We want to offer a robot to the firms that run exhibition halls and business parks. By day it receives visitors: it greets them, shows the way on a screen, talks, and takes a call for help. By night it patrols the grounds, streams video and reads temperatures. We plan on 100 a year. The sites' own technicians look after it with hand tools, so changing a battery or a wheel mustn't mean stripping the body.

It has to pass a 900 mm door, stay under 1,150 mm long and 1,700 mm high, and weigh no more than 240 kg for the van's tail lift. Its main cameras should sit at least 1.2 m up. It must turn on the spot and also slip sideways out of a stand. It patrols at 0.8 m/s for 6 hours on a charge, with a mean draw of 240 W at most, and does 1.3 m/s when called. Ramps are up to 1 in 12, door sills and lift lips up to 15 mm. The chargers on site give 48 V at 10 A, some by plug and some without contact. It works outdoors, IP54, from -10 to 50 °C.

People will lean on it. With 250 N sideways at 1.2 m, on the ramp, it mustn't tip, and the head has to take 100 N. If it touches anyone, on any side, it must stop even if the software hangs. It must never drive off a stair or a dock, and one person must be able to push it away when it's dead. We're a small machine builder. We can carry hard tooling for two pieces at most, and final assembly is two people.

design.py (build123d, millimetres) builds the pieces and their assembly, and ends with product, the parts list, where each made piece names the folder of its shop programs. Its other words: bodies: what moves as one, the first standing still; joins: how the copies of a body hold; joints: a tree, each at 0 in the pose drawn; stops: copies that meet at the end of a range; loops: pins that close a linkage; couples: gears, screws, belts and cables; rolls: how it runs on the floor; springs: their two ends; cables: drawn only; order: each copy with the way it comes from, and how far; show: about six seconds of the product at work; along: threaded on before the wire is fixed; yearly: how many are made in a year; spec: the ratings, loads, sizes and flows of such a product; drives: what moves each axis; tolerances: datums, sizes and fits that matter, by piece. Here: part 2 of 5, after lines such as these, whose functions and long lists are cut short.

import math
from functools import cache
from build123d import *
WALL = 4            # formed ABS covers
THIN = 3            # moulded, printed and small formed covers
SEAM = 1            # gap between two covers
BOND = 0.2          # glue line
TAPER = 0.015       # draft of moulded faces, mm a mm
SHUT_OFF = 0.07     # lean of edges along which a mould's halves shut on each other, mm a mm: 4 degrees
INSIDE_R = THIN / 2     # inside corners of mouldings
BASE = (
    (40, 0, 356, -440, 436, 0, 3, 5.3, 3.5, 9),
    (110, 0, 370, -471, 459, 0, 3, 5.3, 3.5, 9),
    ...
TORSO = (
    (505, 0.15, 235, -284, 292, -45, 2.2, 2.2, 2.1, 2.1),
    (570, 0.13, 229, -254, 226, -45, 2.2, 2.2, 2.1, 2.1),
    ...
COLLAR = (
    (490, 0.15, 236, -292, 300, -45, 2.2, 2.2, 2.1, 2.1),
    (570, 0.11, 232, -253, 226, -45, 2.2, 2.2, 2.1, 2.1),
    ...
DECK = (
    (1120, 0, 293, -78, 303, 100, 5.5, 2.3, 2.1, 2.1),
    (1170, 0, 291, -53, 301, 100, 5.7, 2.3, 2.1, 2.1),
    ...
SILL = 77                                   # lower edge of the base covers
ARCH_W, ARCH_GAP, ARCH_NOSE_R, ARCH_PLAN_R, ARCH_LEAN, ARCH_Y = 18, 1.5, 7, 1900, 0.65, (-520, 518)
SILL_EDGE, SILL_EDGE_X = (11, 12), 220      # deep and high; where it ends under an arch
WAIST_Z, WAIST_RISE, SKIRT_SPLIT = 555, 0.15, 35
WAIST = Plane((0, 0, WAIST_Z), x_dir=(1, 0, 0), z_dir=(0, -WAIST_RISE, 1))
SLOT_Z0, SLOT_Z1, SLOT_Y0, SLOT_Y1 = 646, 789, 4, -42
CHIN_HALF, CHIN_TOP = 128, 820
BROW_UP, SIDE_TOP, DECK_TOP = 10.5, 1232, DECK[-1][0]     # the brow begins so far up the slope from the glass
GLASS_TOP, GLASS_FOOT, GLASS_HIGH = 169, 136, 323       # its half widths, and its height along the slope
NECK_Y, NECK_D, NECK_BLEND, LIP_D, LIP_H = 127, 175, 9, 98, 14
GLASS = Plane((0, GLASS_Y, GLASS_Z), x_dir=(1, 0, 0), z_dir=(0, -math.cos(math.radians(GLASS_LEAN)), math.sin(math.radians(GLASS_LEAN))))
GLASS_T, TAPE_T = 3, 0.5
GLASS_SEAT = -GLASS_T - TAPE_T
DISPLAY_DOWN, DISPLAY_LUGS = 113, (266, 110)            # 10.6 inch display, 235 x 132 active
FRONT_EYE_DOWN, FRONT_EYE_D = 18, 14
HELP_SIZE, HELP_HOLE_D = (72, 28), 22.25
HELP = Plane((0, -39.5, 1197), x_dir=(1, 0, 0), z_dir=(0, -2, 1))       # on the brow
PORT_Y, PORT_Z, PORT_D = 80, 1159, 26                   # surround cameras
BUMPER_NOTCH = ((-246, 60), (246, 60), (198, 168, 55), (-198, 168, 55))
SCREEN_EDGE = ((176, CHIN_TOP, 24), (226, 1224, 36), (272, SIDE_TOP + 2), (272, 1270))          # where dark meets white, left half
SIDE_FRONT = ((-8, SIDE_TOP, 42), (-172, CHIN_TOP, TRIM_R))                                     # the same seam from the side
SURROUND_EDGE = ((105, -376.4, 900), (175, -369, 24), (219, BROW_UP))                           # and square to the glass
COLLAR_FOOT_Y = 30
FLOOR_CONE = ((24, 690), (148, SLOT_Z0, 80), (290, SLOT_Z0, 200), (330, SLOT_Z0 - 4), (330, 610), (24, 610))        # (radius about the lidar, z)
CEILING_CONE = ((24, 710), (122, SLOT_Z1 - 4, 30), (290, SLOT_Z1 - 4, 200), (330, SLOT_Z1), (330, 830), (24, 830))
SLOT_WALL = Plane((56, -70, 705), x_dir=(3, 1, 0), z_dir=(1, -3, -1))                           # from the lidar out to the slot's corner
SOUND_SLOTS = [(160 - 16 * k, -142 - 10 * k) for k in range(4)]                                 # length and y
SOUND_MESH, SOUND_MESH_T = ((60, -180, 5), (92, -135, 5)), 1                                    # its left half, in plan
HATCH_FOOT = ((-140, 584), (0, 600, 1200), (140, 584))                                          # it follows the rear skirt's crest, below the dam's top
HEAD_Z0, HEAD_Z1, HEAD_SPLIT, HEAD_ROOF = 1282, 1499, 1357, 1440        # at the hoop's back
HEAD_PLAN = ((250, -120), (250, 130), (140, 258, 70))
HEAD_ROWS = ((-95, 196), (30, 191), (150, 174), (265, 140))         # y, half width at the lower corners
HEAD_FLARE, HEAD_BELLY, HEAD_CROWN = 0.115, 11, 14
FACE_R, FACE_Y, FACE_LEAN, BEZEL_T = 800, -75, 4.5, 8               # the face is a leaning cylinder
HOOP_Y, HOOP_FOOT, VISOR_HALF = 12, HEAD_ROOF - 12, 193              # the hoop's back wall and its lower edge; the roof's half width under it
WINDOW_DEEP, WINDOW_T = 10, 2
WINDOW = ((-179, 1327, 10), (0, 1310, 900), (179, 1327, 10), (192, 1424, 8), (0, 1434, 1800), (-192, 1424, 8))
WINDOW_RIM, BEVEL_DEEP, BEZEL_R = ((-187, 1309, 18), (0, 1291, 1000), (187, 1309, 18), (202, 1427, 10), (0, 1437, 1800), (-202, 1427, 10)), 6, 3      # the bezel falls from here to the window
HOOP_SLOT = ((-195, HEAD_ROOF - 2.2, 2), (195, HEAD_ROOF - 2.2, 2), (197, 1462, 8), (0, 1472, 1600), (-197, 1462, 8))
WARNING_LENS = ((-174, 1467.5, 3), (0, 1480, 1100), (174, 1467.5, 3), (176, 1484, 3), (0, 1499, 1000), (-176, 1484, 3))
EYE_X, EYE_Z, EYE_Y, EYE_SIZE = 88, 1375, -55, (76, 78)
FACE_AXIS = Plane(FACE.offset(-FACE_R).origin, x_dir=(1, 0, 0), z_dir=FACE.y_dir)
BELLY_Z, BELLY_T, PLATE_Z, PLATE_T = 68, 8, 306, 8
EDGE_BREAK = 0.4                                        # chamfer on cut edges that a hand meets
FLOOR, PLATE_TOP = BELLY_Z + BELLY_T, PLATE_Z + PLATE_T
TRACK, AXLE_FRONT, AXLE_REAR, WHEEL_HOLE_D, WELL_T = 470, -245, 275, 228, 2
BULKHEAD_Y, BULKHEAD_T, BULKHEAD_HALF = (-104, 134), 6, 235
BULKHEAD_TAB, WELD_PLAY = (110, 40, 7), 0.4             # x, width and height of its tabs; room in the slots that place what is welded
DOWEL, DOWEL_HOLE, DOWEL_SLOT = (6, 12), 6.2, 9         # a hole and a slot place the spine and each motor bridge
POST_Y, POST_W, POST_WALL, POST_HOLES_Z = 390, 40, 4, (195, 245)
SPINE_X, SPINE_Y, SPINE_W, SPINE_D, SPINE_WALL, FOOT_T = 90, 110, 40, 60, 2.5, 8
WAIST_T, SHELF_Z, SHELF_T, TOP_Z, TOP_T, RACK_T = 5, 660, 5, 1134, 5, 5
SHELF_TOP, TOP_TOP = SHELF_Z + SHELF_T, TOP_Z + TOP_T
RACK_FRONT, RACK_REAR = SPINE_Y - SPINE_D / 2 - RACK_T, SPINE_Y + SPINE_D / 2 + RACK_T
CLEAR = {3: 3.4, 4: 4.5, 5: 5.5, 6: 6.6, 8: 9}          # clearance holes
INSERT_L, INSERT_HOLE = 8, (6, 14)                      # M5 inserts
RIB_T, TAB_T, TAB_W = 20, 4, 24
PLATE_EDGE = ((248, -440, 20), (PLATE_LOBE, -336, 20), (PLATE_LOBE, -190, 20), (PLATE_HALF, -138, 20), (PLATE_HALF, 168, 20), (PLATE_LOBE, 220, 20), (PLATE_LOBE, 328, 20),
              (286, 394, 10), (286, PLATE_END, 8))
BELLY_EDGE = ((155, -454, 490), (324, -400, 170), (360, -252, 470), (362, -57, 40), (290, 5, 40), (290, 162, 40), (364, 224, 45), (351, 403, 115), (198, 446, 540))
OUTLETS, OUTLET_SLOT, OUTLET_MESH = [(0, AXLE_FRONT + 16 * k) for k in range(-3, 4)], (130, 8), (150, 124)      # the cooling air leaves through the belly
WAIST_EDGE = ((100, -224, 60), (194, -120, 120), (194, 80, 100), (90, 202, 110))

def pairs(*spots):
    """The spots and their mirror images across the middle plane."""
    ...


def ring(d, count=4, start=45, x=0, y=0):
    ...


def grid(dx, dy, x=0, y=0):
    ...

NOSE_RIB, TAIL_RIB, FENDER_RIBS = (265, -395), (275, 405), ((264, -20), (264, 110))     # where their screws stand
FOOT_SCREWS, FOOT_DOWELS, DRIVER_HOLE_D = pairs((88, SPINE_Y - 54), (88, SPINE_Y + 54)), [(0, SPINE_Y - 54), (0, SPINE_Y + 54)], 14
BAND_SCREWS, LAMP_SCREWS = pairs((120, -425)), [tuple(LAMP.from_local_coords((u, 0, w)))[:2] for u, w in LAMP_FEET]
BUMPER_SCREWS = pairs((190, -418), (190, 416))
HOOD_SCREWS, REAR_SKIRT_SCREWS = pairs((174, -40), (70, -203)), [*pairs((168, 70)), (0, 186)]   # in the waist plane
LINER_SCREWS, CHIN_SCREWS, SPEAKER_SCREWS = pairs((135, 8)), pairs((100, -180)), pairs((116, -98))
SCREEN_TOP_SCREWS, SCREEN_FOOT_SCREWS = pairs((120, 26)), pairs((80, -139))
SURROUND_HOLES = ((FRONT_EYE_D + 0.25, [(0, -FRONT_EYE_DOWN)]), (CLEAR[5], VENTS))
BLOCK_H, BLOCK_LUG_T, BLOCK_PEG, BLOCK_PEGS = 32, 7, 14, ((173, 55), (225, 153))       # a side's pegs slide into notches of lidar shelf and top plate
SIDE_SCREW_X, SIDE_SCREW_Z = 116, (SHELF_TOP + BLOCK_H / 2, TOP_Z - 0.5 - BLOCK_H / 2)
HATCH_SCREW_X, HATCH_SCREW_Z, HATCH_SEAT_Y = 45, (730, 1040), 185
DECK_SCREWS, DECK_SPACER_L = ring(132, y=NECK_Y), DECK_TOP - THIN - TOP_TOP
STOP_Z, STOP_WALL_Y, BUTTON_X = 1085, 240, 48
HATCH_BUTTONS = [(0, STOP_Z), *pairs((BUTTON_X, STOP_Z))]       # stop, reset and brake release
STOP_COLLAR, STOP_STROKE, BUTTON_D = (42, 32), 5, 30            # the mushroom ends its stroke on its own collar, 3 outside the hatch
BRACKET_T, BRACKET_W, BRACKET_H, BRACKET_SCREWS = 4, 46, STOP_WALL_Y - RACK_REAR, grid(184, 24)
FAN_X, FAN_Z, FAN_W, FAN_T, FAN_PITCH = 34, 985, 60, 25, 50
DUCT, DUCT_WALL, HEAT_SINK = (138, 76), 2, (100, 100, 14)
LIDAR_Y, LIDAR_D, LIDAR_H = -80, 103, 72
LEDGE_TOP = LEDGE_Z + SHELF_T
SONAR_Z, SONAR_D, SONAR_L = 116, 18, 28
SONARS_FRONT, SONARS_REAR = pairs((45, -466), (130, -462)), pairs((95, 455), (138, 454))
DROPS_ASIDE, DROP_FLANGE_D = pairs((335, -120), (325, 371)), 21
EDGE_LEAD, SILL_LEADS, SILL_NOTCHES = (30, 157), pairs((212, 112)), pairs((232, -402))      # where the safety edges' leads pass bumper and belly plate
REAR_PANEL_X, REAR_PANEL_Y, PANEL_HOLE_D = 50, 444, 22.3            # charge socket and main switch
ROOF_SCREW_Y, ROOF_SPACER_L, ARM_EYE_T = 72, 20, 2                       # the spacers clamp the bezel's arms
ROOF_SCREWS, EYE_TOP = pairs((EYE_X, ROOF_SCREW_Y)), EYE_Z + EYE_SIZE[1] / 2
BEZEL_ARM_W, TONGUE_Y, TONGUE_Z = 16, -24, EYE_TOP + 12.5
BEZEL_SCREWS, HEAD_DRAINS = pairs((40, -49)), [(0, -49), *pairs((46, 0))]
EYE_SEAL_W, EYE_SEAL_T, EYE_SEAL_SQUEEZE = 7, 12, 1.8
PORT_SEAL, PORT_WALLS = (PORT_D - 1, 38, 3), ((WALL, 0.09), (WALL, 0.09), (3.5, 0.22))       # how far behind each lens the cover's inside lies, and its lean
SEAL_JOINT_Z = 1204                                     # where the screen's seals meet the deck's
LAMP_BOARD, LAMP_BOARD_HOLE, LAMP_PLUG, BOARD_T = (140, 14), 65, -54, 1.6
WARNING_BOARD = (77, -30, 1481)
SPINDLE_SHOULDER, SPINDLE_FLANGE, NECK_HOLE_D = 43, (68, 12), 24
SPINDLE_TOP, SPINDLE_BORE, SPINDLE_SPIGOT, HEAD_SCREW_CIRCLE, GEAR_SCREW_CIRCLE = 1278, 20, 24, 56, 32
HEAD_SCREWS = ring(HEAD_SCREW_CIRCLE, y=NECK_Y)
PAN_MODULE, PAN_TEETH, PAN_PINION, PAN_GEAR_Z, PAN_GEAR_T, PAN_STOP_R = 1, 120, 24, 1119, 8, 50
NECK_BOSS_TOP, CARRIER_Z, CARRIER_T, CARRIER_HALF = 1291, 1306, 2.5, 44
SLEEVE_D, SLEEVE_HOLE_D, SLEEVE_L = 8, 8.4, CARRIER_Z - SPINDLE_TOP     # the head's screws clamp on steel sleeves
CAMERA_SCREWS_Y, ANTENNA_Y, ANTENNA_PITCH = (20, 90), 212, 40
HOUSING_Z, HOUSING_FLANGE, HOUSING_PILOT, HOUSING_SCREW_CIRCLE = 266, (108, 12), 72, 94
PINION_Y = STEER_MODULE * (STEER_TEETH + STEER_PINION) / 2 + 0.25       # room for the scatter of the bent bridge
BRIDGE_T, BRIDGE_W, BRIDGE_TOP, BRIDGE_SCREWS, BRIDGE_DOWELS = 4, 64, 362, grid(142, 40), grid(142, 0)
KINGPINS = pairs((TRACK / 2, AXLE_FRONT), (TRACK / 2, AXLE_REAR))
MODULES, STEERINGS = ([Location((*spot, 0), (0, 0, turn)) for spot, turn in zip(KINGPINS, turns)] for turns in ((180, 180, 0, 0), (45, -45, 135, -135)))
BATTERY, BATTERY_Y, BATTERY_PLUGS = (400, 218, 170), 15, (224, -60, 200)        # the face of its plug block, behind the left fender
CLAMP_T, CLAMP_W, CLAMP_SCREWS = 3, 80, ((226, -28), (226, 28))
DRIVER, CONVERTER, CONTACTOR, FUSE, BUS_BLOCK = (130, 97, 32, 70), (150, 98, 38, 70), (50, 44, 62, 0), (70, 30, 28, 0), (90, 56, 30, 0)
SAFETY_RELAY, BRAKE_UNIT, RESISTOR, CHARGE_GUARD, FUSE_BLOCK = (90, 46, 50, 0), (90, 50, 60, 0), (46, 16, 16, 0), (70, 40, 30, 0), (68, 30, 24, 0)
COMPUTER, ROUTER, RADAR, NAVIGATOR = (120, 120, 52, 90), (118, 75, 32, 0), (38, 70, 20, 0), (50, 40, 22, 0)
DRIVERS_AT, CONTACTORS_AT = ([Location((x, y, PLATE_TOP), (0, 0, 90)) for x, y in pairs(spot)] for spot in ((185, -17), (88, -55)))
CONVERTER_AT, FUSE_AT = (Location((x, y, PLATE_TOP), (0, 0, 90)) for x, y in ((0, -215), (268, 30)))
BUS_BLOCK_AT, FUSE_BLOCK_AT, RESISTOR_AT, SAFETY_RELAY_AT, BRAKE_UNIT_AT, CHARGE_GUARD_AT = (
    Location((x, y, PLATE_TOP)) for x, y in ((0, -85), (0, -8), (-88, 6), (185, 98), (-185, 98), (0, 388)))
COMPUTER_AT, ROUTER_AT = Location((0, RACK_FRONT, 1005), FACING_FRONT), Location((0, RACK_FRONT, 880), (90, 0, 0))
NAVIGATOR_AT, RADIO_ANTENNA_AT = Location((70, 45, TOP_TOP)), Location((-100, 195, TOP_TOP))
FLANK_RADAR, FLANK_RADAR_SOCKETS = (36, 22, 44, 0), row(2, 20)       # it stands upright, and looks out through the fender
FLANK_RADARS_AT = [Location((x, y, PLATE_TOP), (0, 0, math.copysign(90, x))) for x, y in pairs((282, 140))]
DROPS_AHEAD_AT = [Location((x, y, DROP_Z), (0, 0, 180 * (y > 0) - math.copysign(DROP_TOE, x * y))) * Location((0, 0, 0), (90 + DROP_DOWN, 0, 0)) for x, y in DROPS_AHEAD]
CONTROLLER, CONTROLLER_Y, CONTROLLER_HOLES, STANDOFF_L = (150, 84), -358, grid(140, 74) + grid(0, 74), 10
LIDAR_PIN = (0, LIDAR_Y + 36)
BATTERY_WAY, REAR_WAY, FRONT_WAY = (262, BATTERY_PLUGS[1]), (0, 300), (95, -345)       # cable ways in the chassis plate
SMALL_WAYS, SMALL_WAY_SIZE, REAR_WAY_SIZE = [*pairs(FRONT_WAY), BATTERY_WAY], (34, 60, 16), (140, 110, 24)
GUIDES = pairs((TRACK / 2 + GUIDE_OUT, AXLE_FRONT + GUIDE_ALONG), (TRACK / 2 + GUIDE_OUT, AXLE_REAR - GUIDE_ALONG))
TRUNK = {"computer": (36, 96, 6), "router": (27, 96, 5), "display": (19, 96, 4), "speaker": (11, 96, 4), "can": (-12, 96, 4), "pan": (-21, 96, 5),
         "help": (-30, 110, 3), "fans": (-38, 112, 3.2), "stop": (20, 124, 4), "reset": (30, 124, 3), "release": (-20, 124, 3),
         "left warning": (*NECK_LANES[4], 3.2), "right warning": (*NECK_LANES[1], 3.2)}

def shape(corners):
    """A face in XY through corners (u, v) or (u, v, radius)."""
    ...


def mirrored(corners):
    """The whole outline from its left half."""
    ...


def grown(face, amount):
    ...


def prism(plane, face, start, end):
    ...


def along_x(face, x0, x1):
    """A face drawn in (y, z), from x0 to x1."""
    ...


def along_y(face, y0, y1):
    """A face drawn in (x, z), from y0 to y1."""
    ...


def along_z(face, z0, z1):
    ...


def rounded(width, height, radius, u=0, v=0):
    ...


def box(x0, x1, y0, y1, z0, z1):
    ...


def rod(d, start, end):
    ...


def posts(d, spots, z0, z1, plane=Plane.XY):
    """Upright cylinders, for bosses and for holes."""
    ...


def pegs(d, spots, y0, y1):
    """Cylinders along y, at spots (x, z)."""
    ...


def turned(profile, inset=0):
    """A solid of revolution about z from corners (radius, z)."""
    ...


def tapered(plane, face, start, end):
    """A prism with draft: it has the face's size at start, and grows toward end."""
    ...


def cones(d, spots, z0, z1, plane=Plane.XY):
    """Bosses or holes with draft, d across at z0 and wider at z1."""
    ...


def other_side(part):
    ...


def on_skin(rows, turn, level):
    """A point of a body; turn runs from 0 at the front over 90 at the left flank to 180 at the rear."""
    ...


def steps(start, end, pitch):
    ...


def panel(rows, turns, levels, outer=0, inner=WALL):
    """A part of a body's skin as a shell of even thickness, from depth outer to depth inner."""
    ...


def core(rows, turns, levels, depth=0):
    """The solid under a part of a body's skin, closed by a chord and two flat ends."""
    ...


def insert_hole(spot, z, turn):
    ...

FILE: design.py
def bumper(end, sonars, leads):
    """The black panel behind a notch in the nose (end 0) or the tail, with sleeves for the ultrasonic and the drop sensors."""
    middle, out, screws, drops = 180 * end, 2 * end - 1, BUMPER_SCREWS[2 * end:][:2], DROPS_AHEAD_AT[2 * end:][:2]
    inside = core(BASE, (middle - 55, middle + 55), (0, 2.6), WALL + 2)
    with BuildPart() as part:
        add(panel(BASE, (middle - 45, middle + 45), (0.2, 2.4), WALL + 0.5, WALL + 0.5 + THIN))
        add(box(-250, 250, -540, 540, SILL, 178), mode=Mode.INTERSECT)
        add([box(x - RIB_T / 2, x + RIB_T / 2, y - 8 * out, 540 * out, FLOOR, FLOOR + 18) & inside for x, y in screws])
        add([rod(SONAR_D + 6, (x, y - 18 * out, SONAR_Z), (x, 540 * out, SONAR_Z)) & inside for x, y in sonars])
        add([place * rod(SONAR_D + 7, (0, 0, -18), (0, 0, -1)) for place in drops])
        add([rod(SONAR_D + 2 * BOND, (x, y - 30 * out, SONAR_Z), (x, 540 * out, SONAR_Z)) for x, y in sonars], mode=Mode.SUBTRACT)
        seat = turned([(0, -30), (SONAR_D / 2 + BOND, -30), (SONAR_D / 2 + BOND, 0), (DROP_FLANGE_D / 2 + BOND, 0), (DROP_FLANGE_D / 2 + BOND, 10), (0, 10)])
        add([place * seat for place in drops], mode=Mode.SUBTRACT)
        add([insert_hole(screw, FLOOR, 0) for screw in screws] + pegs(5, leads, 400 * out, 540 * out), mode=Mode.SUBTRACT)
    return part.part


def make_front_bumper():
    return bumper(0, SONARS_FRONT, [EDGE_LEAD, *SILL_LEADS])


def make_rear_bumper():
    """With two wells for the charge socket and the main switch."""
    wells = pairs((REAR_PANEL_X, SONAR_Z))
    with BuildPart() as part:
        add(bumper(1, SONARS_REAR, [EDGE_LEAD]))
        add([well & core(BASE, (125, 235), (0, 2.6), WALL + 2) for well in pegs(44, wells, REAR_PANEL_Y - THIN, 500)])
        add(pegs(38, wells, REAR_PANEL_Y, 500) + pegs(PANEL_HOLE_D, wells, 430, 500), mode=Mode.SUBTRACT)
    return part.part


def safety_edge(end):
    """A bought foam bumper with a switch strip in it, bonded to the panel along the notch's edge."""
    middle, out, top = 180 * end, 2 * end - 1, BUMPER_NOTCH[2][1] - ARCH_GAP
    lean = Vector(0, out * ARCH_LEAN, 1).normalized()
    axis = Vector(0, ARCH_Y[end], top) - Vector(0, out, -ARCH_LEAN).normalized() * ARCH_PLAN_R
    (foot, low), (head, high, radius) = BUMPER_NOTCH[1:3]
    notch = shape(mirrored([(2 * foot - head, 2 * low - high), (head, high, radius)]))
    with BuildPart() as arch:
        add(along_y(grown(notch, -ARCH_GAP) - grown(notch, -ARCH_GAP - ARCH_W), *sorted((380 * out, 540 * out))))
        add(box(-300, 300, -540, 540, low, high), mode=Mode.INTERSECT)
        add(Solid.make_cylinder(ARCH_PLAN_R, 600, Plane(axis - lean * 400, x_dir=(1, 0, 0), z_dir=lean)), mode=Mode.INTERSECT)
        front = max(arch.faces().filter_by(GeomType.CYLINDER), key=lambda face: face.radius)
        fillet([edge for edge in front.edges() if edge.center().Z > low + 1], ARCH_NOSE_R)
        add(box(-300, 300, -540, 540, SILL, high), mode=Mode.INTERSECT)
        add(core(BASE, (middle - 60, middle + 60), (0, 2.6), WALL + 0.5 - BOND), mode=Mode.SUBTRACT)
    return arch.part


@cache
def make_left_sill_edge():
    """A bought switch strip on the belly plate's edge: it meets a foot or a kerb at the corners and along the flank."""
    (deep, high), outline = SILL_EDGE, shape(mirrored(BELLY_EDGE))
    with BuildPart() as strip:
        add(along_z(grown(outline, deep), FLOOR - 0.5 - high, FLOOR - 0.5))
        fillet(strip.edges().filter_by(Plane.XY), 5)
        add(along_z(grown(outline, BOND / 2), 0, FLOOR), mode=Mode.SUBTRACT)
        add(box(SILL_EDGE_X, 420, -540, 540, 0, FLOOR), mode=Mode.INTERSECT)
    return strip.part


def make_right_sill_edge():
    return other_side(make_left_sill_edge())


# ---------------------------------------------------------------- waist and torso
def waist_line(y, gap=SEAM):
    return y, WAIST_Z + gap + WAIST_RISE * y


def side_outline():
    return shape([waist_line(COLLAR_FOOT_Y), waist_line(340), (340, SIDE_TOP), *SIDE_FRONT, (-260, CHIN_TOP), (-260, SLOT_Z1), (SLOT_Y1, SLOT_Z1, 14), (SLOT_Y0, SLOT_Z0, 300)])


def screen_outline(gap):
    return grown(shape(mirrored(SCREEN_EDGE)), gap)


@cache
def make_left_side():
    with BuildPart() as side:
        add(panel(TORSO, (15, 165), (0.2, 8.8)))
        add(box(CHIN_HALF + SEAM / 2, 320, -300, 330, 540, 1250), mode=Mode.INTERSECT)
        add(along_x(side_outline(), 100, 330), mode=Mode.INTERSECT)
        add(rod(PORT_D + 2, (200, PORT_Y, PORT_Z), (320, PORT_Y, PORT_Z)), mode=Mode.SUBTRACT)
    return side.part


def make_right_side():
    return other_side(make_left_side())


def hatch_outline():
    return shape([*HATCH_FOOT, (140, 1260), (-140, 1260)])


def hatch_vents():
    return [rounded(DUCT[0] - 16, 8, 4, v=FAN_Z + 13 * k) for k in range(-2, 3)]


HATCH_PORTS, HATCH_HOLE_D = [(PORT_D + 2, 0, PORT_Z), *[(d + 2, *spot) for d, spot in zip((STOP_COLLAR[0], BUTTON_D, BUTTON_D), HATCH_BUTTONS)]], 11
HATCH_SCREWS, SIDE_SCREWS = pairs(*[(HATCH_SCREW_X, z) for z in HATCH_SCREW_Z]), pairs(*[(SIDE_SCREW_X, z) for z in SIDE_SCREW_Z])


@cache
def make_hatch():
    """The torso's back."""
    with BuildPart() as hatch:
        add(panel(TORSO, (135, 225), (0.2, 8.8)))
        add(box(-CHIN_HALF + SEAM / 2, CHIN_HALF - SEAM / 2, 100, 340, 540, SIDE_TOP), mode=Mode.INTERSECT)
        add(along_y(hatch_outline(), 90, 350), mode=Mode.INTERSECT)
        add([along_y(vent, 150, 340) for vent in hatch_vents()] + [rod(d, (x, 150, z), (x, 340, z)) for d, x, z in HATCH_PORTS], mode=Mode.SUBTRACT)
        add(pegs(HATCH_HOLE_D, HATCH_SCREWS, 150, 340), mode=Mode.SUBTRACT)
    return hatch.part


def make_vent_mesh():
    """Stuck behind the hatch's vents."""
    with BuildPart() as mesh:
        add(panel(TORSO, (150, 210), (5, 7), WALL, WALL + 1))
        add(along_y(rounded(DUCT[0] - 2, DUCT[1] - 2, 5, v=FAN_Z), 100, 340), mode=Mode.INTERSECT)
    return mesh.part


def make_fan_duct():
    """Bonded round the hatch's vents, it closes over both fans. They blow outside air on the computer's heat sink,
    and on down through the waist, past converter and drivers, to the belly's outlet: 30 m3/h carry off 85 W with a rise of 9 K."""
    way = rounded(*DUCT, 6, v=FAN_Z)
    with BuildPart() as duct:
        add(along_y(grown(way, DUCT_WALL), RACK_REAR + 0.5, 320))
        add(along_y(way, RACK_REAR, 320), mode=Mode.SUBTRACT)
        add(core(TORSO, (90, 270), (5, 7), WALL + BOND), mode=Mode.INTERSECT)
    return duct.part


def make_port_seal():
    """A rubber ring inside a cover, which is stretched over a surround camera's barrel."""
    return make_ring(*PORT_SEAL)


def hatch_block(z, levels):
    """Two pillars and a web that are bonded into the hatch and stand on the rear rack."""
    spots = pairs((HATCH_SCREW_X, z))
    with BuildPart() as block:
        add(pegs(22, spots, RACK_REAR, 320))
        add(box(-HATCH_SCREW_X, HATCH_SCREW_X, HATCH_SEAT_Y - 10, 320, z - 3, z + 3))
        add(core(TORSO, (90, 270), levels, WALL + BOND), mode=Mode.INTERSECT)
        add(pegs(10, spots, HATCH_SEAT_Y, 320) + pegs(CLEAR[5], spots, RACK_REAR, 320), mode=Mode.SUBTRACT)
    return block.part


def make_lower_hatch_block():
    return hatch_block(HATCH_SCREW_Z[0], (2.2, 4.2))


def make_upper_hatch_block():
    return hatch_block(HATCH_SCREW_Z[1], (5.6, 7.4))


def side_block(k, plan, levels):
    """A rib that is bonded into a torso side. Its peg slides into a notch, and its lug is screwed to the rear rack in the hatch's opening."""
    z, lug = SIDE_SCREW_Z[k], [(CHIN_HALF, RACK_REAR + BLOCK_LUG_T), (SIDE_SCREW_X - 9, RACK_REAR + BLOCK_LUG_T), (SIDE_SCREW_X - 9, RACK_REAR, 2)]
    with BuildPart() as block:
        add(along_z(shape(lug + plan), z - BLOCK_H / 2, z + BLOCK_H / 2))
        add(core(TORSO, (60, 190), levels, WALL + BOND), mode=Mode.INTERSECT)
        add(along_z(rounded(BLOCK_PEG, BLOCK_PEG, 4, *BLOCK_PEGS[k]), *sorted((z, (SHELF_Z, TOP_TOP)[k]))))
        add(pegs(CLEAR[6], [(SIDE_SCREW_X, z)], RACK_REAR, RACK_REAR + BLOCK_LUG_T), mode=Mode.SUBTRACT)
    return block.part


@cache
def make_left_lower_block():
    return side_block(0, [(CHIN_HALF, RACK_REAR), (165, 92), (165, 46), (320, 46), (320, RACK_REAR + BLOCK_LUG_T)], (1.4, 3.6))


def make_right_lower_block():
    return other_side(make_left_lower_block())


@cache
def make_left_upper_block():
    return side_block(1, [(320, RACK_REAR), (320, RACK_REAR + 18), (200, RACK_REAR + 18)], (6.6, 8.6))


def make_right_upper_block():
    return other_side(make_left_upper_block())


def collar_outline():
    return shape([waist_line(-320), waist_line(COLLAR_FOOT_Y - SEAM), (SLOT_Y0 - SEAM, SLOT_Z0), (-320, SLOT_Z0)])


def collar_form(depth):
    return core(COLLAR, (-180, 180), (0, 5.6), depth)


def make_collar():
    with BuildPart() as collar:
        add(collar_form(0) & along_x(collar_outline(), -300, 300))
        add(collar_form(THIN), mode=Mode.SUBTRACT)
    return collar.part


def liner_outline(level, step, back):
    """The plan of the slot's floor or ceiling: the torso's front, a step in for the sides, and a notch for the lidar."""
    front = [on_skin(TORSO, turn, level) for turn in steps(-112, 112, 4)]
    inside, notch = min(front[len(front) // 2:], key=lambda p: abs(p.Y - step - 20)).X - 8, LIDAR_D / 2 + 2.5
    with BuildSketch() as outline:
        with BuildLine():
            edge = Spline([(p.X, p.Y) for p in front])
            Line(edge @ 1, edge @ 0)
        make_face()
        add(shape(mirrored([(300, -300), (300, step), (inside, step, 3), (inside, step + 20), (notch, back), (notch, LIDAR_Y - notch, notch - 1)])), mode=Mode.INTERSECT)
    return outline.face() if outline.face().normal_at().Z > 0 else -outline.face()


def floor_outline():
    return liner_outline(2.1, SLOT_Y0 - SEAM, -48)


def ceiling_outline():
    return liner_outline(3.9, SLOT_Y1 - 12, -72)


def liner_form(cone, depth):
    """The cone under a liner, with a flat tip."""
    (r, tip), foot = cone[0], cone[-1][1]
    return (turned(cone, depth) + rod(2 * r + 12, (0, 0, foot + math.copysign(depth, tip - foot)), (0, 0, tip + math.copysign(8, foot - tip)))).moved(Location((0, LIDAR_Y, 0)))


def sound_slots():
    return [rounded(length, 5, 2.4, v=y) for length, y in SOUND_SLOTS]


def make_slot_floor():
    with BuildPart() as floor:
        add(liner_form(FLOOR_CONE, 0) & along_z(floor_outline(), SLOT_Z0 - 10, SLOT_Z1))
        add(liner_form(FLOOR_CONE, THIN), mode=Mode.SUBTRACT)
    return floor.part


def make_slot_ceiling():
    with BuildPart() as ceiling:
        add(liner_form(CEILING_CONE, 0) & along_z(ceiling_outline(), SLOT_Z0, SLOT_Z1 + 10))
        add([liner_form(CEILING_CONE, THIN), *[along_z(slot, SLOT_Z0, SLOT_Z1 + 10) for slot in sound_slots()]], mode=Mode.SUBTRACT)
    return ceiling.part


def make_sound_mesh():
    """Stuck on the back of the slot's ceiling, over the sound slots."""
    with BuildPart() as mesh:
        with BuildSketch(Plane.XY.offset(SLOT_Z0)):
            add(shape(mirrored(SOUND_MESH)))
        extrude(amount=SLOT_Z1 - SLOT_Z0)
        add(liner_form(CEILING_CONE, THIN), mode=Mode.INTERSECT)
        add(liner_form(CEILING_CONE, THIN + SOUND_MESH_T), mode=Mode.SUBTRACT)
    return mesh.part


@cache
def make_left_slot_wall():
    """Drawn on its own face; a tab on its back is screwed to the lidar's shelf."""
    x, y = LINER_SCREWS[0]
    wall = prism(SLOT_WALL, rounded(500, 300, 10), -THIN, 0) & box(LIDAR_D / 2 + 4, 300, -200, 100, SLOT_Z0 - 5, SLOT_Z1) & core(TORSO, (-120, 120), (1.4, 4.6), WALL + SEAM)
    tab = box(x - 10, x + 10, -60, y + 9, SHELF_TOP, SHELF_TOP + TAB_T) & prism(SLOT_WALL, rounded(500, 300, 10), -80, -1)
    with BuildPart() as part:
        add(SLOT_WALL.to_local_coords(wall + tab))
        add([SLOT_WALL.to_local_coords(solid) for solid in (liner_form(FLOOR_CONE, -BOND), liner_form(CEILING_CONE, -BOND), *posts(CLEAR[5], [(x, y)], SHELF_Z, SHELF_TOP + 10))], mode=Mode.SUBTRACT)
    return part.part


def make_right_slot_wall():
    return other_side(make_left_slot_wall())


def make_lidar_seal():
    """Sponge strip on the edges of the slot's floor, walls and ceiling; it presses on the lidar all round its window."""
    edge, lip = LIDAR_D / 2 + 2.5 - BOND / 2, LIDAR_D / 2 - 1.2
    fork = lambda half: shape(mirrored([(half, LIDAR_Y - half, half - 0.5), (half, 0)]))
    wall = lambda start, end: prism(SLOT_WALL, rounded(500, 300, 10), start, end)
    low, high = SHELF_TOP + 9, SHELF_TOP + LIDAR_H - 1
    with BuildPart() as seal:
        add([along_z(fork(edge), z, z + 6) for z in (low, high - 6)])
        add(wall(-THIN, 200) & box(0, 100, -200, 0, low, high), mode=Mode.INTERSECT)
        add(wall(-THIN, 5) & (box(0, edge, -200, 0, low, high) + box(0, edge + 1.5, -200, 0, low + 6, high - 6)))
        add([*posts(2 * lip, [(0, LIDAR_Y)], low, high), box(0, lip - 1, LIDAR_Y, 0, low, high)], mode=Mode.SUBTRACT)
        mirror(about=Plane.YZ)
    return seal.part


def make_chin():
    with BuildPart() as chin:
        add(panel(TORSO, (-51, 51), (3.4, 5), 0, THIN))
        add(box(-CHIN_HALF + SEAM / 2, CHIN_HALF - SEAM / 2, -260, -150, SLOT_Z1, CHIN_TOP), mode=Mode.INTERSECT)
        add(box(-112, 112, -260, CHIN_SCREWS[0][1] + 7, LEDGE_TOP, LEDGE_TOP + THIN) & core(TORSO, (-60, 60), (3.4, 5), THIN / 2))
        add(posts(CLEAR[4], CHIN_SCREWS, LEDGE_TOP, LEDGE_TOP + 6), mode=Mode.SUBTRACT)
    return chin.part


def glass_outline(grow):
    return shape(mirrored([(GLASS_FOOT + grow, -GLASS_HIGH - grow, 4 + grow), (GLASS_TOP + grow, grow, 4 + grow)]))


@cache
def surround_form(depth):
    """The torso's front, less the bevel that falls to the glass and the glass's seat."""
    out, down = 0.85 * depth, 0.65 * depth          # for an even wall on all four slopes
    rim = shape(mirrored([(GLASS_FOOT + 46 + out, -GLASS_HIGH - 50 - out, 24 + out), (GLASS_TOP + 56 + out, 12 + out, 24 + out)]))
    sections = (GLASS_SEAT - depth, glass_outline(0.5 + 0.8 * depth)), (-down, glass_outline(1.5 + out)), (34 - down, rim)
    with BuildPart() as form:
        add(core(TORSO, (-90, 90), (3.4, 8.6), depth))
        add(Solid.make_loft([(GLASS.offset(z) * face).outer_wire() for z, face in sections], ruled=True), mode=Mode.SUBTRACT)
        fillet([edge for face in form.faces() for wire in face.inner_wires() for edge in wire.edges()], THIN + 2 - depth)
    return form.part


def brow_line(gap):
    """All that lies below the seam between the surround and the deck."""
    top = BROW_UP + gap
    return prism(Plane(GLASS.origin, x_dir=GLASS.y_dir, z_dir=(1, 0, 0)), shape([(-600, -40), (top, -40), (top, 60), (-600, 60)]), -330, 330)


def display_window():
    return rounded(240, 137, 4, v=-DISPLAY_DOWN)


def make_surround():
    with BuildPart() as surround:
        add(surround_form(0) & prism(GLASS, shape(mirrored(SURROUND_EDGE)), -20, 40))
        add(surround_form(THIN), mode=Mode.SUBTRACT)
        add(prism(GLASS, display_window(), GLASS_SEAT - THIN - 1, 0), mode=Mode.SUBTRACT)
        add([hole for d, spots in SURROUND_HOLES for hole in posts(d, spots, GLASS_SEAT - THIN - 1, 0, GLASS)], mode=Mode.SUBTRACT)
    return surround.part


def make_display_rail():
    """Bonded to the back of the glass's seat, which is z = 0; it takes two of the display's screws."""
    with BuildPart() as rail:
        add(along_z(rounded(12, DISPLAY_LUGS[1] + 14, 3), -8, -BOND / 2))
        add(posts(2.4, grid(0, DISPLAY_LUGS[1]), -8, 0), mode=Mode.SUBTRACT)
    return rail.part


def make_camera_sleeve():
    """Bonded to the back of the glass's seat, round the front camera."""
    return make_ring(FRONT_EYE_D + BOND, FRONT_EYE_D + 8, 10, HANG)


def make_brow_seal():
    """Sponge strip behind the surround's upper edge; the deck's brow comes down on its free half."""
    strip = panel(DECK, (-60, 60), (0.6, 1.8), THIN - 1.5, THIN + 4.5) & box(-206, 206, -100, 50, 1100, 1250)
    with BuildPart() as seal:
        add((strip & brow_line(6)) - brow_line(-6))
        add(brow_line(0) - surround_form(THIN), mode=Mode.SUBTRACT)
    return seal.part


@cache
def make_left_screen_seal():
    """Sponge strip behind the surround's side edge; the torso's side closes on its free half."""
    x0, x1 = SCREEN_EDGE[0][0], SCREEN_EDGE[1][0]
    with BuildPart() as seal:
        add(panel(TORSO, (30, 69), (4, 8.6), THIN + BOND / 2, THIN + 3))
        add(along_y(shape([(x0 - 12, CHIN_TOP), (x0 + 16, CHIN_TOP), (x1 + 12, SEAL_JOINT_Z), (x1 - 14, SEAL_JOINT_Z)]), -260, 20), mode=Mode.INTERSECT)
    return seal.part


def make_right_screen_seal():
    return other_side(make_left_screen_seal())


def screen_bracket(profile, holes):
    """It is bonded to the back of the glass's seat; drawn at x = 0."""
    with BuildPart() as bracket:
        add(along_x(shape(profile), -9, 9))
        add([prism(GLASS, rounded(100, 900, 10), GLASS_SEAT - THIN - BOND / 2, 80), *holes], mode=Mode.SUBTRACT)
    return bracket.part


def make_screen_bracket():
    y = SCREEN_TOP_SCREWS[0][1]
    return screen_bracket([(-60, TOP_TOP), (y + 10, TOP_TOP), (y + 10, TOP_TOP + TAB_T), (y - 12, TOP_TOP + TAB_T), (-32, TOP_TOP + 19), (-60, TOP_TOP + 19)],
                          posts(CLEAR[5], [(0, y)], TOP_Z, TOP_TOP + 10))


def make_screen_post():
    y = SCREEN_FOOT_SCREWS[0][1]
    return screen_bracket([(y - 7, LEDGE_TOP), (y + 7, LEDGE_TOP), (y + 7, LEDGE_TOP + 92), (y - 7, LEDGE_TOP + 92)], posts(INSERT_HOLE[0], [(0, y)], LEDGE_TOP, LEDGE_TOP + INSERT_HOLE[1]))


def make_cover_glass():
    with BuildPart() as glass:
        extrude(GLASS * glass_outline(0), -GLASS_T)
    return glass.part


def make_glass_tape():
    """Foam tape round the glass's edge, drawn flat."""
    with BuildPart() as tape:
        extrude(glass_outline(-1), TAPE_T)
        extrude(shape(mirrored([(GLASS_FOOT - 9, -GLASS_HIGH + 9, 3), (GLASS_TOP - 10, -9, 3)])), TAPE_T, mode=Mode.SUBTRACT)
    return tape.part


def deck_form(depth):
    return core(DECK, (-180, 180), (0, 5.6), depth)


def lip_form(depth):
    """The rain lip under the neck, drawn up with the deck; its top is trimmed away."""
    r, foot, top = LIP_D / 2 + THIN - depth, DECK_TOP - depth, DECK_TOP + 2 * LIP_H
    at = lambda z: r + (DECK_TOP + LIP_H - z) / 10
    return turned([(0, foot - 5), (r + 12, foot - 5), (r + 12, foot), (at(foot), foot, THIN + depth), (at(top), top, 6), (0, top)]).moved(Location((0, NECK_Y, 0)))


def deck_zone():
    """All that lies above the sides, and the brow between them."""
    brow = (along_y(screen_outline(-SEAM), -100, PORT_Y - 20) & box(-320, 320, -100, 350, 1168, 1250)) - brow_line(SEAM)
    return box(-320, 320, -100, 350, SIDE_TOP + SEAM, DECK_TOP + LIP_H) + brow


def make_deck():
    with BuildPart() as deck:
        add((deck_form(0) + lip_form(0)) & deck_zone())
        add([deck_form(THIN), lip_form(THIN)], mode=Mode.SUBTRACT)
        add(posts(CLEAR[5], DECK_SCREWS, DECK_TOP - 4, DECK_TOP + 1) + posts(HELP_HOLE_D, [(0, 0)], -8, 2, HELP), mode=Mode.SUBTRACT)
    return deck.part


def make_deck_seal():
    """Sponge strip under the deck's rim; the sides and the hatch close on it."""
    with BuildPart() as seal:
        add(panel(TORSO, (44, 316), (7.8, 8.8), WALL - 2, WALL + 6))
        add(box(-320, 320, -100, 350, SIDE_TOP - 10, DECK_TOP) + box(-320, 320, -100, 8, SEAL_JOINT_Z + BOND, DECK_TOP), mode=Mode.INTERSECT)
        add(deck_zone() - deck_form(THIN), mode=Mode.SUBTRACT)
    return seal.part


# ---------------------------------------------------------------- head: too deep to be formed, so shell and cover are moulded; the moulds open along y
def sloped(z, y):
    """The height at y of a face that falls toward the back by the mould's draft."""
    return z - TAPER * (y - HOOP_Y)


def head_section(y, half, inset, roof):
    """Across the head; with a roof it is the dark cover's section, else it rises to the hoop's crown."""
    foot, top = HEAD_Z0 + HEAD_BELLY + inset + TAPER * (y - HOOP_Y), sloped(roof or HEAD_Z1 - HEAD_CROWN, y) - inset
    narrow, wide = (half - inset + HEAD_FLARE * (z - HEAD_Z0 - HEAD_BELLY) for z in (foot, top))
    with BuildSketch() as section:
        with BuildLine():
            ThreePointArc((-narrow, foot), (0, foot - HEAD_BELLY), (narrow, foot))
            Line((narrow, foot), (wide, top))
            if roof:
                Line((wide, top), (-wide, top))
            else:
                ThreePointArc((wide, top), (0, top + HEAD_CROWN), (-wide, top))
            Line((-wide, top), (-narrow, foot))
        make_face()
        fillet(section.vertices().group_by(Axis.Y)[-1], (14 if roof else 26) - inset)
        fillet(section.vertices().group_by(Axis.Y)[0], 26 - inset)
    return section.face()


@cache
def head_form(inset, roof=None):
    form = Solid.make_loft([(Plane.XZ.offset(-y) * head_section(y, half, inset, roof)).outer_wire() for y, half in HEAD_ROWS])
    return form & along_z(grown(shape(mirrored(HEAD_PLAN)), -inset), 1260, 1520)


def behind_face(depth):
    """All that lies more than depth behind the face."""
    return Solid.make_cylinder(FACE_R - depth, 500, FACE_AXIS.offset(-250))


def cover_zone(gap):
    return along_x(shape([(HOOP_Y + gap, HEAD_SPLIT + gap, 8), (300, sloped(HEAD_SPLIT + gap, 300)), (300, 1530), (HOOP_Y + gap, 1530)]), -260, 260)


def hoop_slot(grow):
    return tapered(Plane.XZ, grown(shape(HOOP_SLOT), grow + 0.001), 90, -HOOP_Y - 4)


def head_room(depth):
    """The inside of the shell, which rises through both legs into the hoop."""
    return head_form(depth) - box(-260, 260, HOOP_Y - depth, 300, HOOP_FOOT, 1530) - hoop_slot(min(depth, 2.5))


@cache
def head_hollow(roof=None):
    """The room in the cover or, with no roof, in the shell. Its corners to the head's and the hoop's back wall are round."""
    with BuildPart() as hollow:
        add(head_form(THIN, roof) if roof else head_room(THIN))
        upright_faces = hollow.faces().filter_by(lambda face: abs(face.normal_at().Z) < 1e-6 and face.normal_at().Y > 0.5)
        edges = [edge for face in upright_faces for edge in face.edges()]
        fillet([edge for edge in edges if edges.count(edge) == 1 and abs(edge.center().Z - HOOP_FOOT) > 1e-3], INSIDE_R)
    return hollow.part

HEAD_HOLES = [(NECK_HOLE_D, [(0, NECK_Y)]), (SLEEVE_HOLE_D, HEAD_SCREWS), (CLEAR[3], BEZEL_SCREWS + HEAD_DRAINS)]


def make_head_shell(drilled=True):
    board_x, board_y, board_z = WARNING_BOARD
    board_spots = pairs((board_x - LAMP_BOARD_HOLE, board_z), (board_x + LAMP_BOARD_HOLE, board_z))
    with BuildPart() as shell:
        add(head_form(0) & behind_face(BEZEL_T + BOND))
        add(cover_zone(0), mode=Mode.SUBTRACT)
        add(head_hollow(), mode=Mode.SUBTRACT)
        add(hoop_slot(0), mode=Mode.SUBTRACT)
        # Bosses for the lamp boards; holes for the neck, the bezel's screws and rain
        add(cones(6, board_spots, -board_y - BOARD_T, 1 - HOOP_Y, Plane.XZ))
        fillet(shell.faces().filter_by(GeomType.CONE).edges().group_by(Axis.Y)[-1], INSIDE_R / 2)
        add(cones(2.3, board_spots, -board_y - 14, -board_y, Plane.XZ), mode=Mode.SUBTRACT)
        if drilled:
            add([hole for d, spots in HEAD_HOLES for hole in posts(d, spots, 1270, 1300)], mode=Mode.SUBTRACT)
    return shell.part


def visor(z0, z1):
    """The roof runs on under the hoop to the face, and narrows behind the bezel."""
    plan = shape(mirrored([(VISOR_HALF + SHUT_OFF * (y - HOOP_Y), y) for y in (-90, HOOP_Y + 4)]))
    return along_z(plan, z0, z1) & behind_face(BEZEL_T + SEAM / 2)


def make_head_cover(drilled=True):
    with BuildPart() as cover:
        add(head_form(0, HEAD_ROOF) & (cover_zone(SEAM / 2) + visor(HEAD_ROOF - 10, HEAD_ROOF + 10)))
        add(head_hollow(HEAD_ROOF), mode=Mode.SUBTRACT)
        if drilled:
            add(posts(CLEAR[4], ROOF_SCREWS, HEAD_ROOF - 10, HEAD_ROOF + 1), mode=Mode.SUBTRACT)
    return cover.part


def window_bevel():
    """The hollow between the bezel's rim and the window's edge."""
    ends = [(along_y(outline, -120, 30) & behind_face(depth)).faces().sort_by(SortBy.AREA)[-2:].sort_by(Axis.Y)[0]
            for outline, depth in ((shape(WINDOW_RIM), -0.5), (shape(WINDOW), BEVEL_DEEP))]
    return Solid(Shell([*ends, *Shell.make_loft([end.outer_wire() for end in ends], ruled=True).faces()])).fix()


def make_bezel():
    ledge = WINDOW_DEEP + WINDOW_T + BOND
    window, lens = shape(WINDOW), shape(WARNING_LENS)
    with BuildPart() as bezel:
        add((head_form(0) & behind_face(0)) - behind_face(BEZEL_T))
        fillet(bezel.faces().filter_by(GeomType.CYLINDER).sort_by(Axis.Y)[0].edges(), BEZEL_R)
        add((along_y(grown(window, 2.5), -120, 30) & behind_face(BEZEL_T - 1)) - behind_face(ledge + 2))
        add(along_y(grown(window, 0.5), -120, 30) - behind_face(ledge), mode=Mode.SUBTRACT)
        add(window_bevel(), mode=Mode.SUBTRACT)
        add([along_y(shape(HOOP_SLOT), -120, 30) - box(-260, 260, -130, 40, 1400, HEAD_ROOF + 1.5), along_y(grown(window, -6), -120, 30)], mode=Mode.SUBTRACT)
        add([along_y(grown(lens, BOND), -120, 30) - behind_face(4 + BOND), along_y(grown(lens, -2.5), -120, 30)], mode=Mode.SUBTRACT)
        # A spigot in the shell, two bosses for screws from below, and two tongues for the arms
        inside = head_form(THIN + 0.3) & behind_face(BEZEL_T - 1)
        add((inside & box(-260, 260, -120, 30, 1270, EYE_TOP)) - head_form(THIN + 2.8) - behind_face(BEZEL_T + 5))
        add([box(x - 6, x + 6, -80, y + 7, HEAD_Z0, HEAD_Z0 + 15) & inside for x, y in BEZEL_SCREWS])
        add([box(x - BEZEL_ARM_W / 2, x + BEZEL_ARM_W / 2, FACE_Y, TONGUE_Y, TONGUE_Z, TONGUE_Z + TAB_T) & behind_face(ledge + 0.5) for x in (-EYE_X, EYE_X)])
        add(posts(2.4, BEZEL_SCREWS, HEAD_Z0, HEAD_Z0 + 13), mode=Mode.SUBTRACT)
    return bezel.part


def make_bezel_arm():
    """Bonded under a tongue of the bezel; a roof spacer clamps its other end on a camera."""
    lap, end, eye = TONGUE_Z - BOND, ROOF_SCREW_Y + 9, [(0, ROOF_SCREW_Y)]
    side = shape([(TONGUE_Y - 19, lap), (TONGUE_Y - 8, EYE_TOP), (end, EYE_TOP), (end, EYE_TOP + TAB_T), (TONGUE_Y + 8, EYE_TOP + TAB_T), (TONGUE_Y, lap)])
    with BuildPart() as arm:
        add(along_x(side, -BEZEL_ARM_W / 2, BEZEL_ARM_W / 2))
        add(posts(CLEAR[5], eye, EYE_TOP, EYE_TOP + TAB_T) + posts(11, eye, EYE_TOP + ARM_EYE_T, EYE_TOP + TAB_T), mode=Mode.SUBTRACT)
    return arm.part


def eye_openings():
    return [rounded(EYE_SIZE[0] + 3, EYE_SIZE[1] + 3, 17.5, x, EYE_Z) for x in (-EYE_X, EYE_X)]


def make_face_window():
    with BuildPart() as window:
        add((along_y(shape(WINDOW), -120, 30) & behind_face(WINDOW_DEEP)) - behind_face(WINDOW_DEEP + WINDOW_T))
        add([along_y(opening, -120, 30) for opening in eye_openings()], mode=Mode.SUBTRACT)
    return window.part


def make_eye_seal():
    """A foam collar on the window's back, which a camera is pushed into; drawn flat."""
    bore = rounded(*[v - 2 * EYE_SEAL_SQUEEZE for v in EYE_SIZE], 16 - EYE_SEAL_SQUEEZE)
    with BuildPart() as seal:
        with BuildSketch():
            add(grown(bore, EYE_SEAL_W))
            add(bore, mode=Mode.SUBTRACT)
        extrude(amount=EYE_SEAL_T)
    return seal.part


@cache
def make_left_warning_lens():
    """One lens for each lamp board: the whole bar is longer than the printer's bed"""
    with BuildPart() as lens:
        add((along_y(shape(WARNING_LENS), -120, 30) & behind_face(-1)) - behind_face(4))
        add(box(BOND / 2, 200, -120, 30, HEAD_ROOF, 1520), mode=Mode.INTERSECT)
    return lens.part


def make_right_warning_lens():
    return other_side(make_left_warning_lens())


def make_neck_boss():
    """The head's belly lies in its hollow top, and its foot flares out toward the deck."""
    r, low, neck = NECK_D / 2, DECK_TOP + 3, Location((0, NECK_Y, 0))
    with BuildPart() as boss:
        add(turned([(12, SPINDLE_TOP), (r - THIN, SPINDLE_TOP), (r - THIN, low), (r + NECK_BLEND, low), (r + NECK_BLEND, low + 1.2), (r, low + 1.2, NECK_BLEND - 0.5),
                    (r, NECK_BOSS_TOP), (12, NECK_BOSS_TOP)]).moved(neck))
        add([head_form(0), *posts(SLEEVE_HOLE_D, HEAD_SCREWS, SPINDLE_TOP, NECK_BOSS_TOP)], mode=Mode.SUBTRACT)
        add(turned([(44, SPINDLE_TOP - 1), (r - THIN, SPINDLE_TOP - 1), (r - THIN, SPINDLE_TOP + 2.5), (44, SPINDLE_TOP + 2.5)]).moved(neck), mode=Mode.SUBTRACT)
    return boss.part


def make_head_saddle():
    """A tee that is bonded on the shell's floor: it levels it under the camera carrier, and bears a hand that leans on the face."""
    tee = shape(mirrored([(168, -36, 6), (168, -8, 6), (40, -8, 3), (40, NECK_Y + 38, 24)]))
    with BuildPart() as saddle:
        add(along_z(tee, HEAD_Z0, CARRIER_Z) & head_form(THIN + BOND))
        add(along_z(rounded(42, 90, 12, v=40), HEAD_Z0, CARRIER_Z), mode=Mode.SUBTRACT)
        add(posts(NECK_HOLE_D, [(0, NECK_Y)], HEAD_Z0, CARRIER_Z) + posts(SLEEVE_HOLE_D, HEAD_SCREWS, HEAD_Z0, CARRIER_Z), mode=Mode.SUBTRACT)
    return saddle.part


# ---------------------------------------------------------------- chassis and spine: steel, welded
def spots_of(place, spots):
    """Where points of a placed piece lie."""
    return [(place * Location(spot)).position for spot in spots]


def in_plan(places, spots):
    return [(p.X, p.Y) for place in places for p in spots_of(place, spots)]


def flange_holes(unit):
    return grid(unit[0] + 12, unit[3])


def under_bridges(spots):
    return in_plan(STEERINGS, [(x, y + PINION_Y) for x, y in spots])


def rib_screws():
    return pairs(NOSE_RIB, TAIL_RIB, *FENDER_RIBS)


def clamp_screws():
    return pairs(*[(x, y + BATTERY_Y) for x, y in CLAMP_SCREWS])


def deck_unit_screws():
    units = [(DRIVERS_AT, DRIVER), ([CONVERTER_AT], CONVERTER), (CONTACTORS_AT, CONTACTOR), ([FUSE_AT], FUSE), ([BUS_BLOCK_AT], BUS_BLOCK), ([FUSE_BLOCK_AT], FUSE_BLOCK),
             ([RESISTOR_AT], RESISTOR), ([SAFETY_RELAY_AT], SAFETY_RELAY), ([BRAKE_UNIT_AT], BRAKE_UNIT), ([CHARGE_GUARD_AT], CHARGE_GUARD), (FLANK_RADARS_AT, FLANK_RADAR)]
    return [spot for places, unit in units for spot in in_plan(places, flange_holes(unit))]


def rack_screws():
    return [(p.X, p.Z) for place, unit in ((COMPUTER_AT, COMPUTER), (ROUTER_AT, ROUTER)) for p in spots_of(place, flange_holes(unit))]


def fan_screws():
    return [spot for x in (FAN_X, -FAN_X) for spot in grid(FAN_PITCH, FAN_PITCH, x, FAN_Z)]


def plate(outline, thickness, windows=(), holes=(), taps=None):
    """A laser-cut plate on z = 0. Holes are (diameter, spots); taps are drawn at their major diameter."""
    with BuildPart() as part:
        with BuildSketch():
            add(outline)
            for window in windows:
                add(window, mode=Mode.SUBTRACT)
            for d, spots in [*holes, *(taps or {}).items()]:
                with Locations(*spots):
                    Circle(d / 2, mode=Mode.SUBTRACT)
        extrude(amount=thickness)
    return part.part


def tube_slots(longer=0):
    return [rounded(SPINE_W + WELD_PLAY, SPINE_D + WELD_PLAY + longer, 3, x, 0) for x in (-SPINE_X, SPINE_X)]


def peg_notches(k):
    return [rounded(70, BLOCK_PEG + 0.6, 7, x + math.copysign(22, x), y) for x, y in pairs(BLOCK_PEGS[k])]


def bulkhead_slots():
    return [rounded(BULKHEAD_TAB[1] + WELD_PLAY, BULKHEAD_T + WELD_PLAY, 0.3, *spot) for y in BULKHEAD_Y for spot in pairs((BULKHEAD_TAB[0], y))]


PLATE_DOWELS = under_bridges(BRIDGE_DOWELS) + FOOT_DOWELS
RADIO_SCREWS = in_plan([RADIO_ANTENNA_AT], pairs((ANTENNA_PITCH / 2, 0)))
LIGHT_SCREWS = BAND_SCREWS + pairs(*LAMP_SCREWS)
PLATE_TAPS = {8: FOOT_SCREWS, 6: under_bridges(BRIDGE_SCREWS), 5: LIGHT_SCREWS + GUIDES, 4: deck_unit_screws(), 3: [(x, y + CONTROLLER_Y) for x, y in CONTROLLER_HOLES]}
WAIST_TAPS = {5: HOOD_SCREWS + REAR_SKIRT_SCREWS}
SHELF_TAPS = {5: LINER_SCREWS}
LEDGE_TAPS = {4: SPEAKER_SCREWS + CHIN_SCREWS}
TOP_TAPS = {5: SCREEN_TOP_SCREWS + DECK_SCREWS + [(0, NECK_Y + PAN_STOP_R)], 4: in_plan([NAVIGATOR_AT], flange_holes(NAVIGATOR))}
BRACKET_SPOTS = [(x, STOP_Z + z) for x, z in BRACKET_SCREWS]
FRONT_RACK_TAPS = {4: rack_screws()}
REAR_RACK_TAPS = {5: HATCH_SCREWS + SIDE_SCREWS, 4: fan_screws() + BRACKET_SPOTS}


def belly_blank():
    """Wells, posts and the bulkheads' tabs stand in its openings for welding. Its flat underside takes a jack or a fork."""
    windows = [*bulkhead_slots(), *[rounded(POST_W + WELD_PLAY, POST_W + WELD_PLAY, 4, v=y) for y in (-POST_Y, POST_Y)],
               *[rounded(*OUTLET_SLOT, 3.9, *spot) for spot in OUTLETS], *[rounded(10, 60, 4, x, y - 26) for x, y in SILL_NOTCHES]]
    holes = [(WHEEL_HOLE_D + 2 * WELL_T + WELD_PLAY, KINGPINS), (CLEAR[6], rib_screws() + BUMPER_SCREWS + clamp_screws()), (SONAR_D + 2 * BOND, DROPS_ASIDE)]
    return plate(shape(mirrored(BELLY_EDGE)), BELLY_T, windows, holes)


def belly_rims(blank):
    """What a hand meets: below, the outline and each opening that no screw's head covers; above, the outline."""
    under, *_, top = blank.faces().sort_by(Axis.Z)
    wide = [wire for wire in under.inner_wires() if wire.bounding_box().size.X > CLEAR[6] + 1]
    return [*wide, under.outer_wire()], [top.outer_wire()]


def make_belly_plate():
    with BuildPart() as belly:
        add(belly_blank())
        chamfer([edge for rims in belly_rims(belly.part) for rim in rims for edge in rim.edges()], EDGE_BREAK)
    return belly.part


def make_chassis_plate():
    windows = [*bulkhead_slots(), rounded(*REAR_WAY_SIZE, *REAR_WAY), *[rounded(*SMALL_WAY_SIZE, *spot) for spot in SMALL_WAYS]]
    holes = [(HOUSING_PILOT, KINGPINS), (CLEAR[6], in_plan(STEERINGS, ring(HOUSING_SCREW_CIRCLE)) + pairs(NOSE_RIB, TAIL_RIB)), (DOWEL[0], PLATE_DOWELS)]
    return plate(shape(mirrored(PLATE_EDGE)), PLATE_T, windows, holes, PLATE_TAPS)


def make_bulkhead():
    """Drawn flat, about its middle; its tabs place it in both plates, and them over each other."""
    (x, width, high), half = BULKHEAD_TAB, (PLATE_Z - FLOOR) / 2
    foot = [(x - width / 2, -half), (x - width / 2, -half - high, 2), (x + width / 2, -half - high, 2), (x + width / 2, -half), (BULKHEAD_HALF, -half, 2)]
    edge = foot + [(u, -v, *radius) for u, v, *radius in reversed(foot)]
    return plate(shape(mirrored(edge)), BULKHEAD_T, [rounded(100, 120, 24, u, -10) for u in (-140, 0, 140)])


def make_wheel_well():
    """Rolled and welded; it keeps a wheel's spray from the battery and the electrics."""
    with BuildPart() as well:
        with BuildSketch():
            Circle(WHEEL_HOLE_D / 2 + WELL_T)
            Circle(WHEEL_HOLE_D / 2, mode=Mode.SUBTRACT)
        extrude(amount=PLATE_Z - BELLY_Z)
    return well.part


def box_tube(width, depth, wall, length):
    with BuildPart() as tube:
        with BuildSketch():
            RectangleRounded(width, depth, wall + 1.5)
            RectangleRounded(width - 2 * wall, depth - 2 * wall, 1.5, mode=Mode.SUBTRACT)
        extrude(amount=length)
    return tube.part


def make_post():
    with BuildPart() as post:
        add(box_tube(POST_W, POST_W, POST_WALL, PLATE_Z - BELLY_Z))
        add(pegs(4, [(0, z - BELLY_Z) for z in POST_HOLES_Z], -POST_W, 0), mode=Mode.SUBTRACT)        # M4
    return post.part


def make_spine_tube():
    return box_tube(SPINE_W, SPINE_D, SPINE_WALL, TOP_Z - PLATE_TOP - FOOT_T)


def make_spine_foot():
    windows = [rounded(90, 70, 16, v=SPINE_Y), rounded(DOWEL_HOLE, DOWEL_SLOT, 3, *FOOT_DOWELS[1])]
    return plate(rounded(232, 140, 12, v=SPINE_Y), FOOT_T, windows, [(CLEAR[8], FOOT_SCREWS), (DOWEL_HOLE, FOOT_DOWELS[:1]), (12, pairs((SPINE_X, SPINE_Y)))])


def make_waist_plate():
    """Drawn in the waist's plane, which leans; the skirts' flanges lie on it. A driver reaches the spine's screws through it and both shelves."""
    along = lambda y: WAIST.to_local_coords(Vector(0, y, WAIST_Z + WAIST_RISE * y - (WALL + WAIST_T / 2) * math.hypot(1, WAIST_RISE))).Y
    slots = [slot.moved(Location((0, along(SPINE_Y)))) for slot in tube_slots(longer=1.5)]
    return plate(shape(mirrored(WAIST_EDGE)), WAIST_T, [*slots, rounded(250, 210, 60, v=-65), rounded(90, 70, 20, v=along(SPINE_Y))],
                 [(DRIVER_HOLE_D, [(x, along(y)) for x, y in FOOT_SCREWS])], WAIST_TAPS)


def make_lidar_shelf():
    edge = ((46, LIDAR_Y - 46, 45), (46, -4, 16), (182, -4, 8), (182, 84, 20), (112, 156, 30))
    slots = [slot.moved(Location((0, SPINE_Y))) for slot in tube_slots()]
    return plate(shape(mirrored(edge)), SHELF_T, [*slots, *peg_notches(0), rounded(90, 60, 20, v=SPINE_Y)],
                 [(CLEAR[6], [(0, LIDAR_Y)]), (4, [LIDAR_PIN]), (DRIVER_HOLE_D, FOOT_SCREWS[:2])], SHELF_TAPS)


def make_cable_comb():
    """Rubber over the lidar shelf's window; it grips the trunk's leads, which are pushed in through its slits."""
    depth = 76
    slits = [rounded(0.8, depth / 2, 0.2, x, y + math.copysign(depth / 4, y - SPINE_Y + 1)) for x, y, _ in TRUNK.values()]
    return plate(rounded(106, depth, 12, v=SPINE_Y), 3, slits, [(d, [(x, y)]) for x, y, d in TRUNK.values()])


def make_speaker_shelf():
    """Its two prongs are welded to the inner faces and the fronts of the spine's tubes."""
    inner, front = SPINE_X - SPINE_W / 2 - 0.1, SPINE_Y - SPINE_D / 2
    edge = ((112, -190, 10), (126, -120, 20), (126, -60, 40), (SPINE_X + SPINE_W / 2 - 4, front), (inner, front), (inner, SPINE_Y + 24), (48, SPINE_Y + 24, 6), (48, -20, 24))
    return plate(shape(mirrored(edge)), SHELF_T, [rounded(196, 50, 20, v=SPEAKER_SCREWS[0][1])], [(CLEAR[5], SCREEN_FOOT_SCREWS), (DRIVER_HOLE_D, FOOT_SCREWS[:2])], LEDGE_TAPS)


def make_front_rack():
    """Drawn flat: its y is the robot's z."""
    return plate(rounded(200, 250, 8, v=960), RACK_T, [rounded(HEAT_SINK[0] + 6, HEAT_SINK[1] + 6, 4, v=COMPUTER_AT.position.Z)], taps=FRONT_RACK_TAPS)


def make_rear_rack():
    """Drawn flat: its y is the robot's z. Its four ears take the screws of the torso's sides."""
    (low, high), ear = SIDE_SCREW_Z, SIDE_SCREW_X + 10
    edge = ((72, 710, 6), (72, low - 12, 4), (ear, low - 12, 4), (ear, low + 12, 4), (100, low + 38, 8),
            (100, high - 38, 8), (ear, high - 12, 4), (ear, high + 12, 4), (72, high + 12, 4), (72, 1060, 6))
    return plate(shape(mirrored(edge)), RACK_T, [rounded(90, 60, 20, v=z) for z in (795, 885)], [(FAN_W - 4, pairs((FAN_X, FAN_Z)))], REAR_RACK_TAPS)
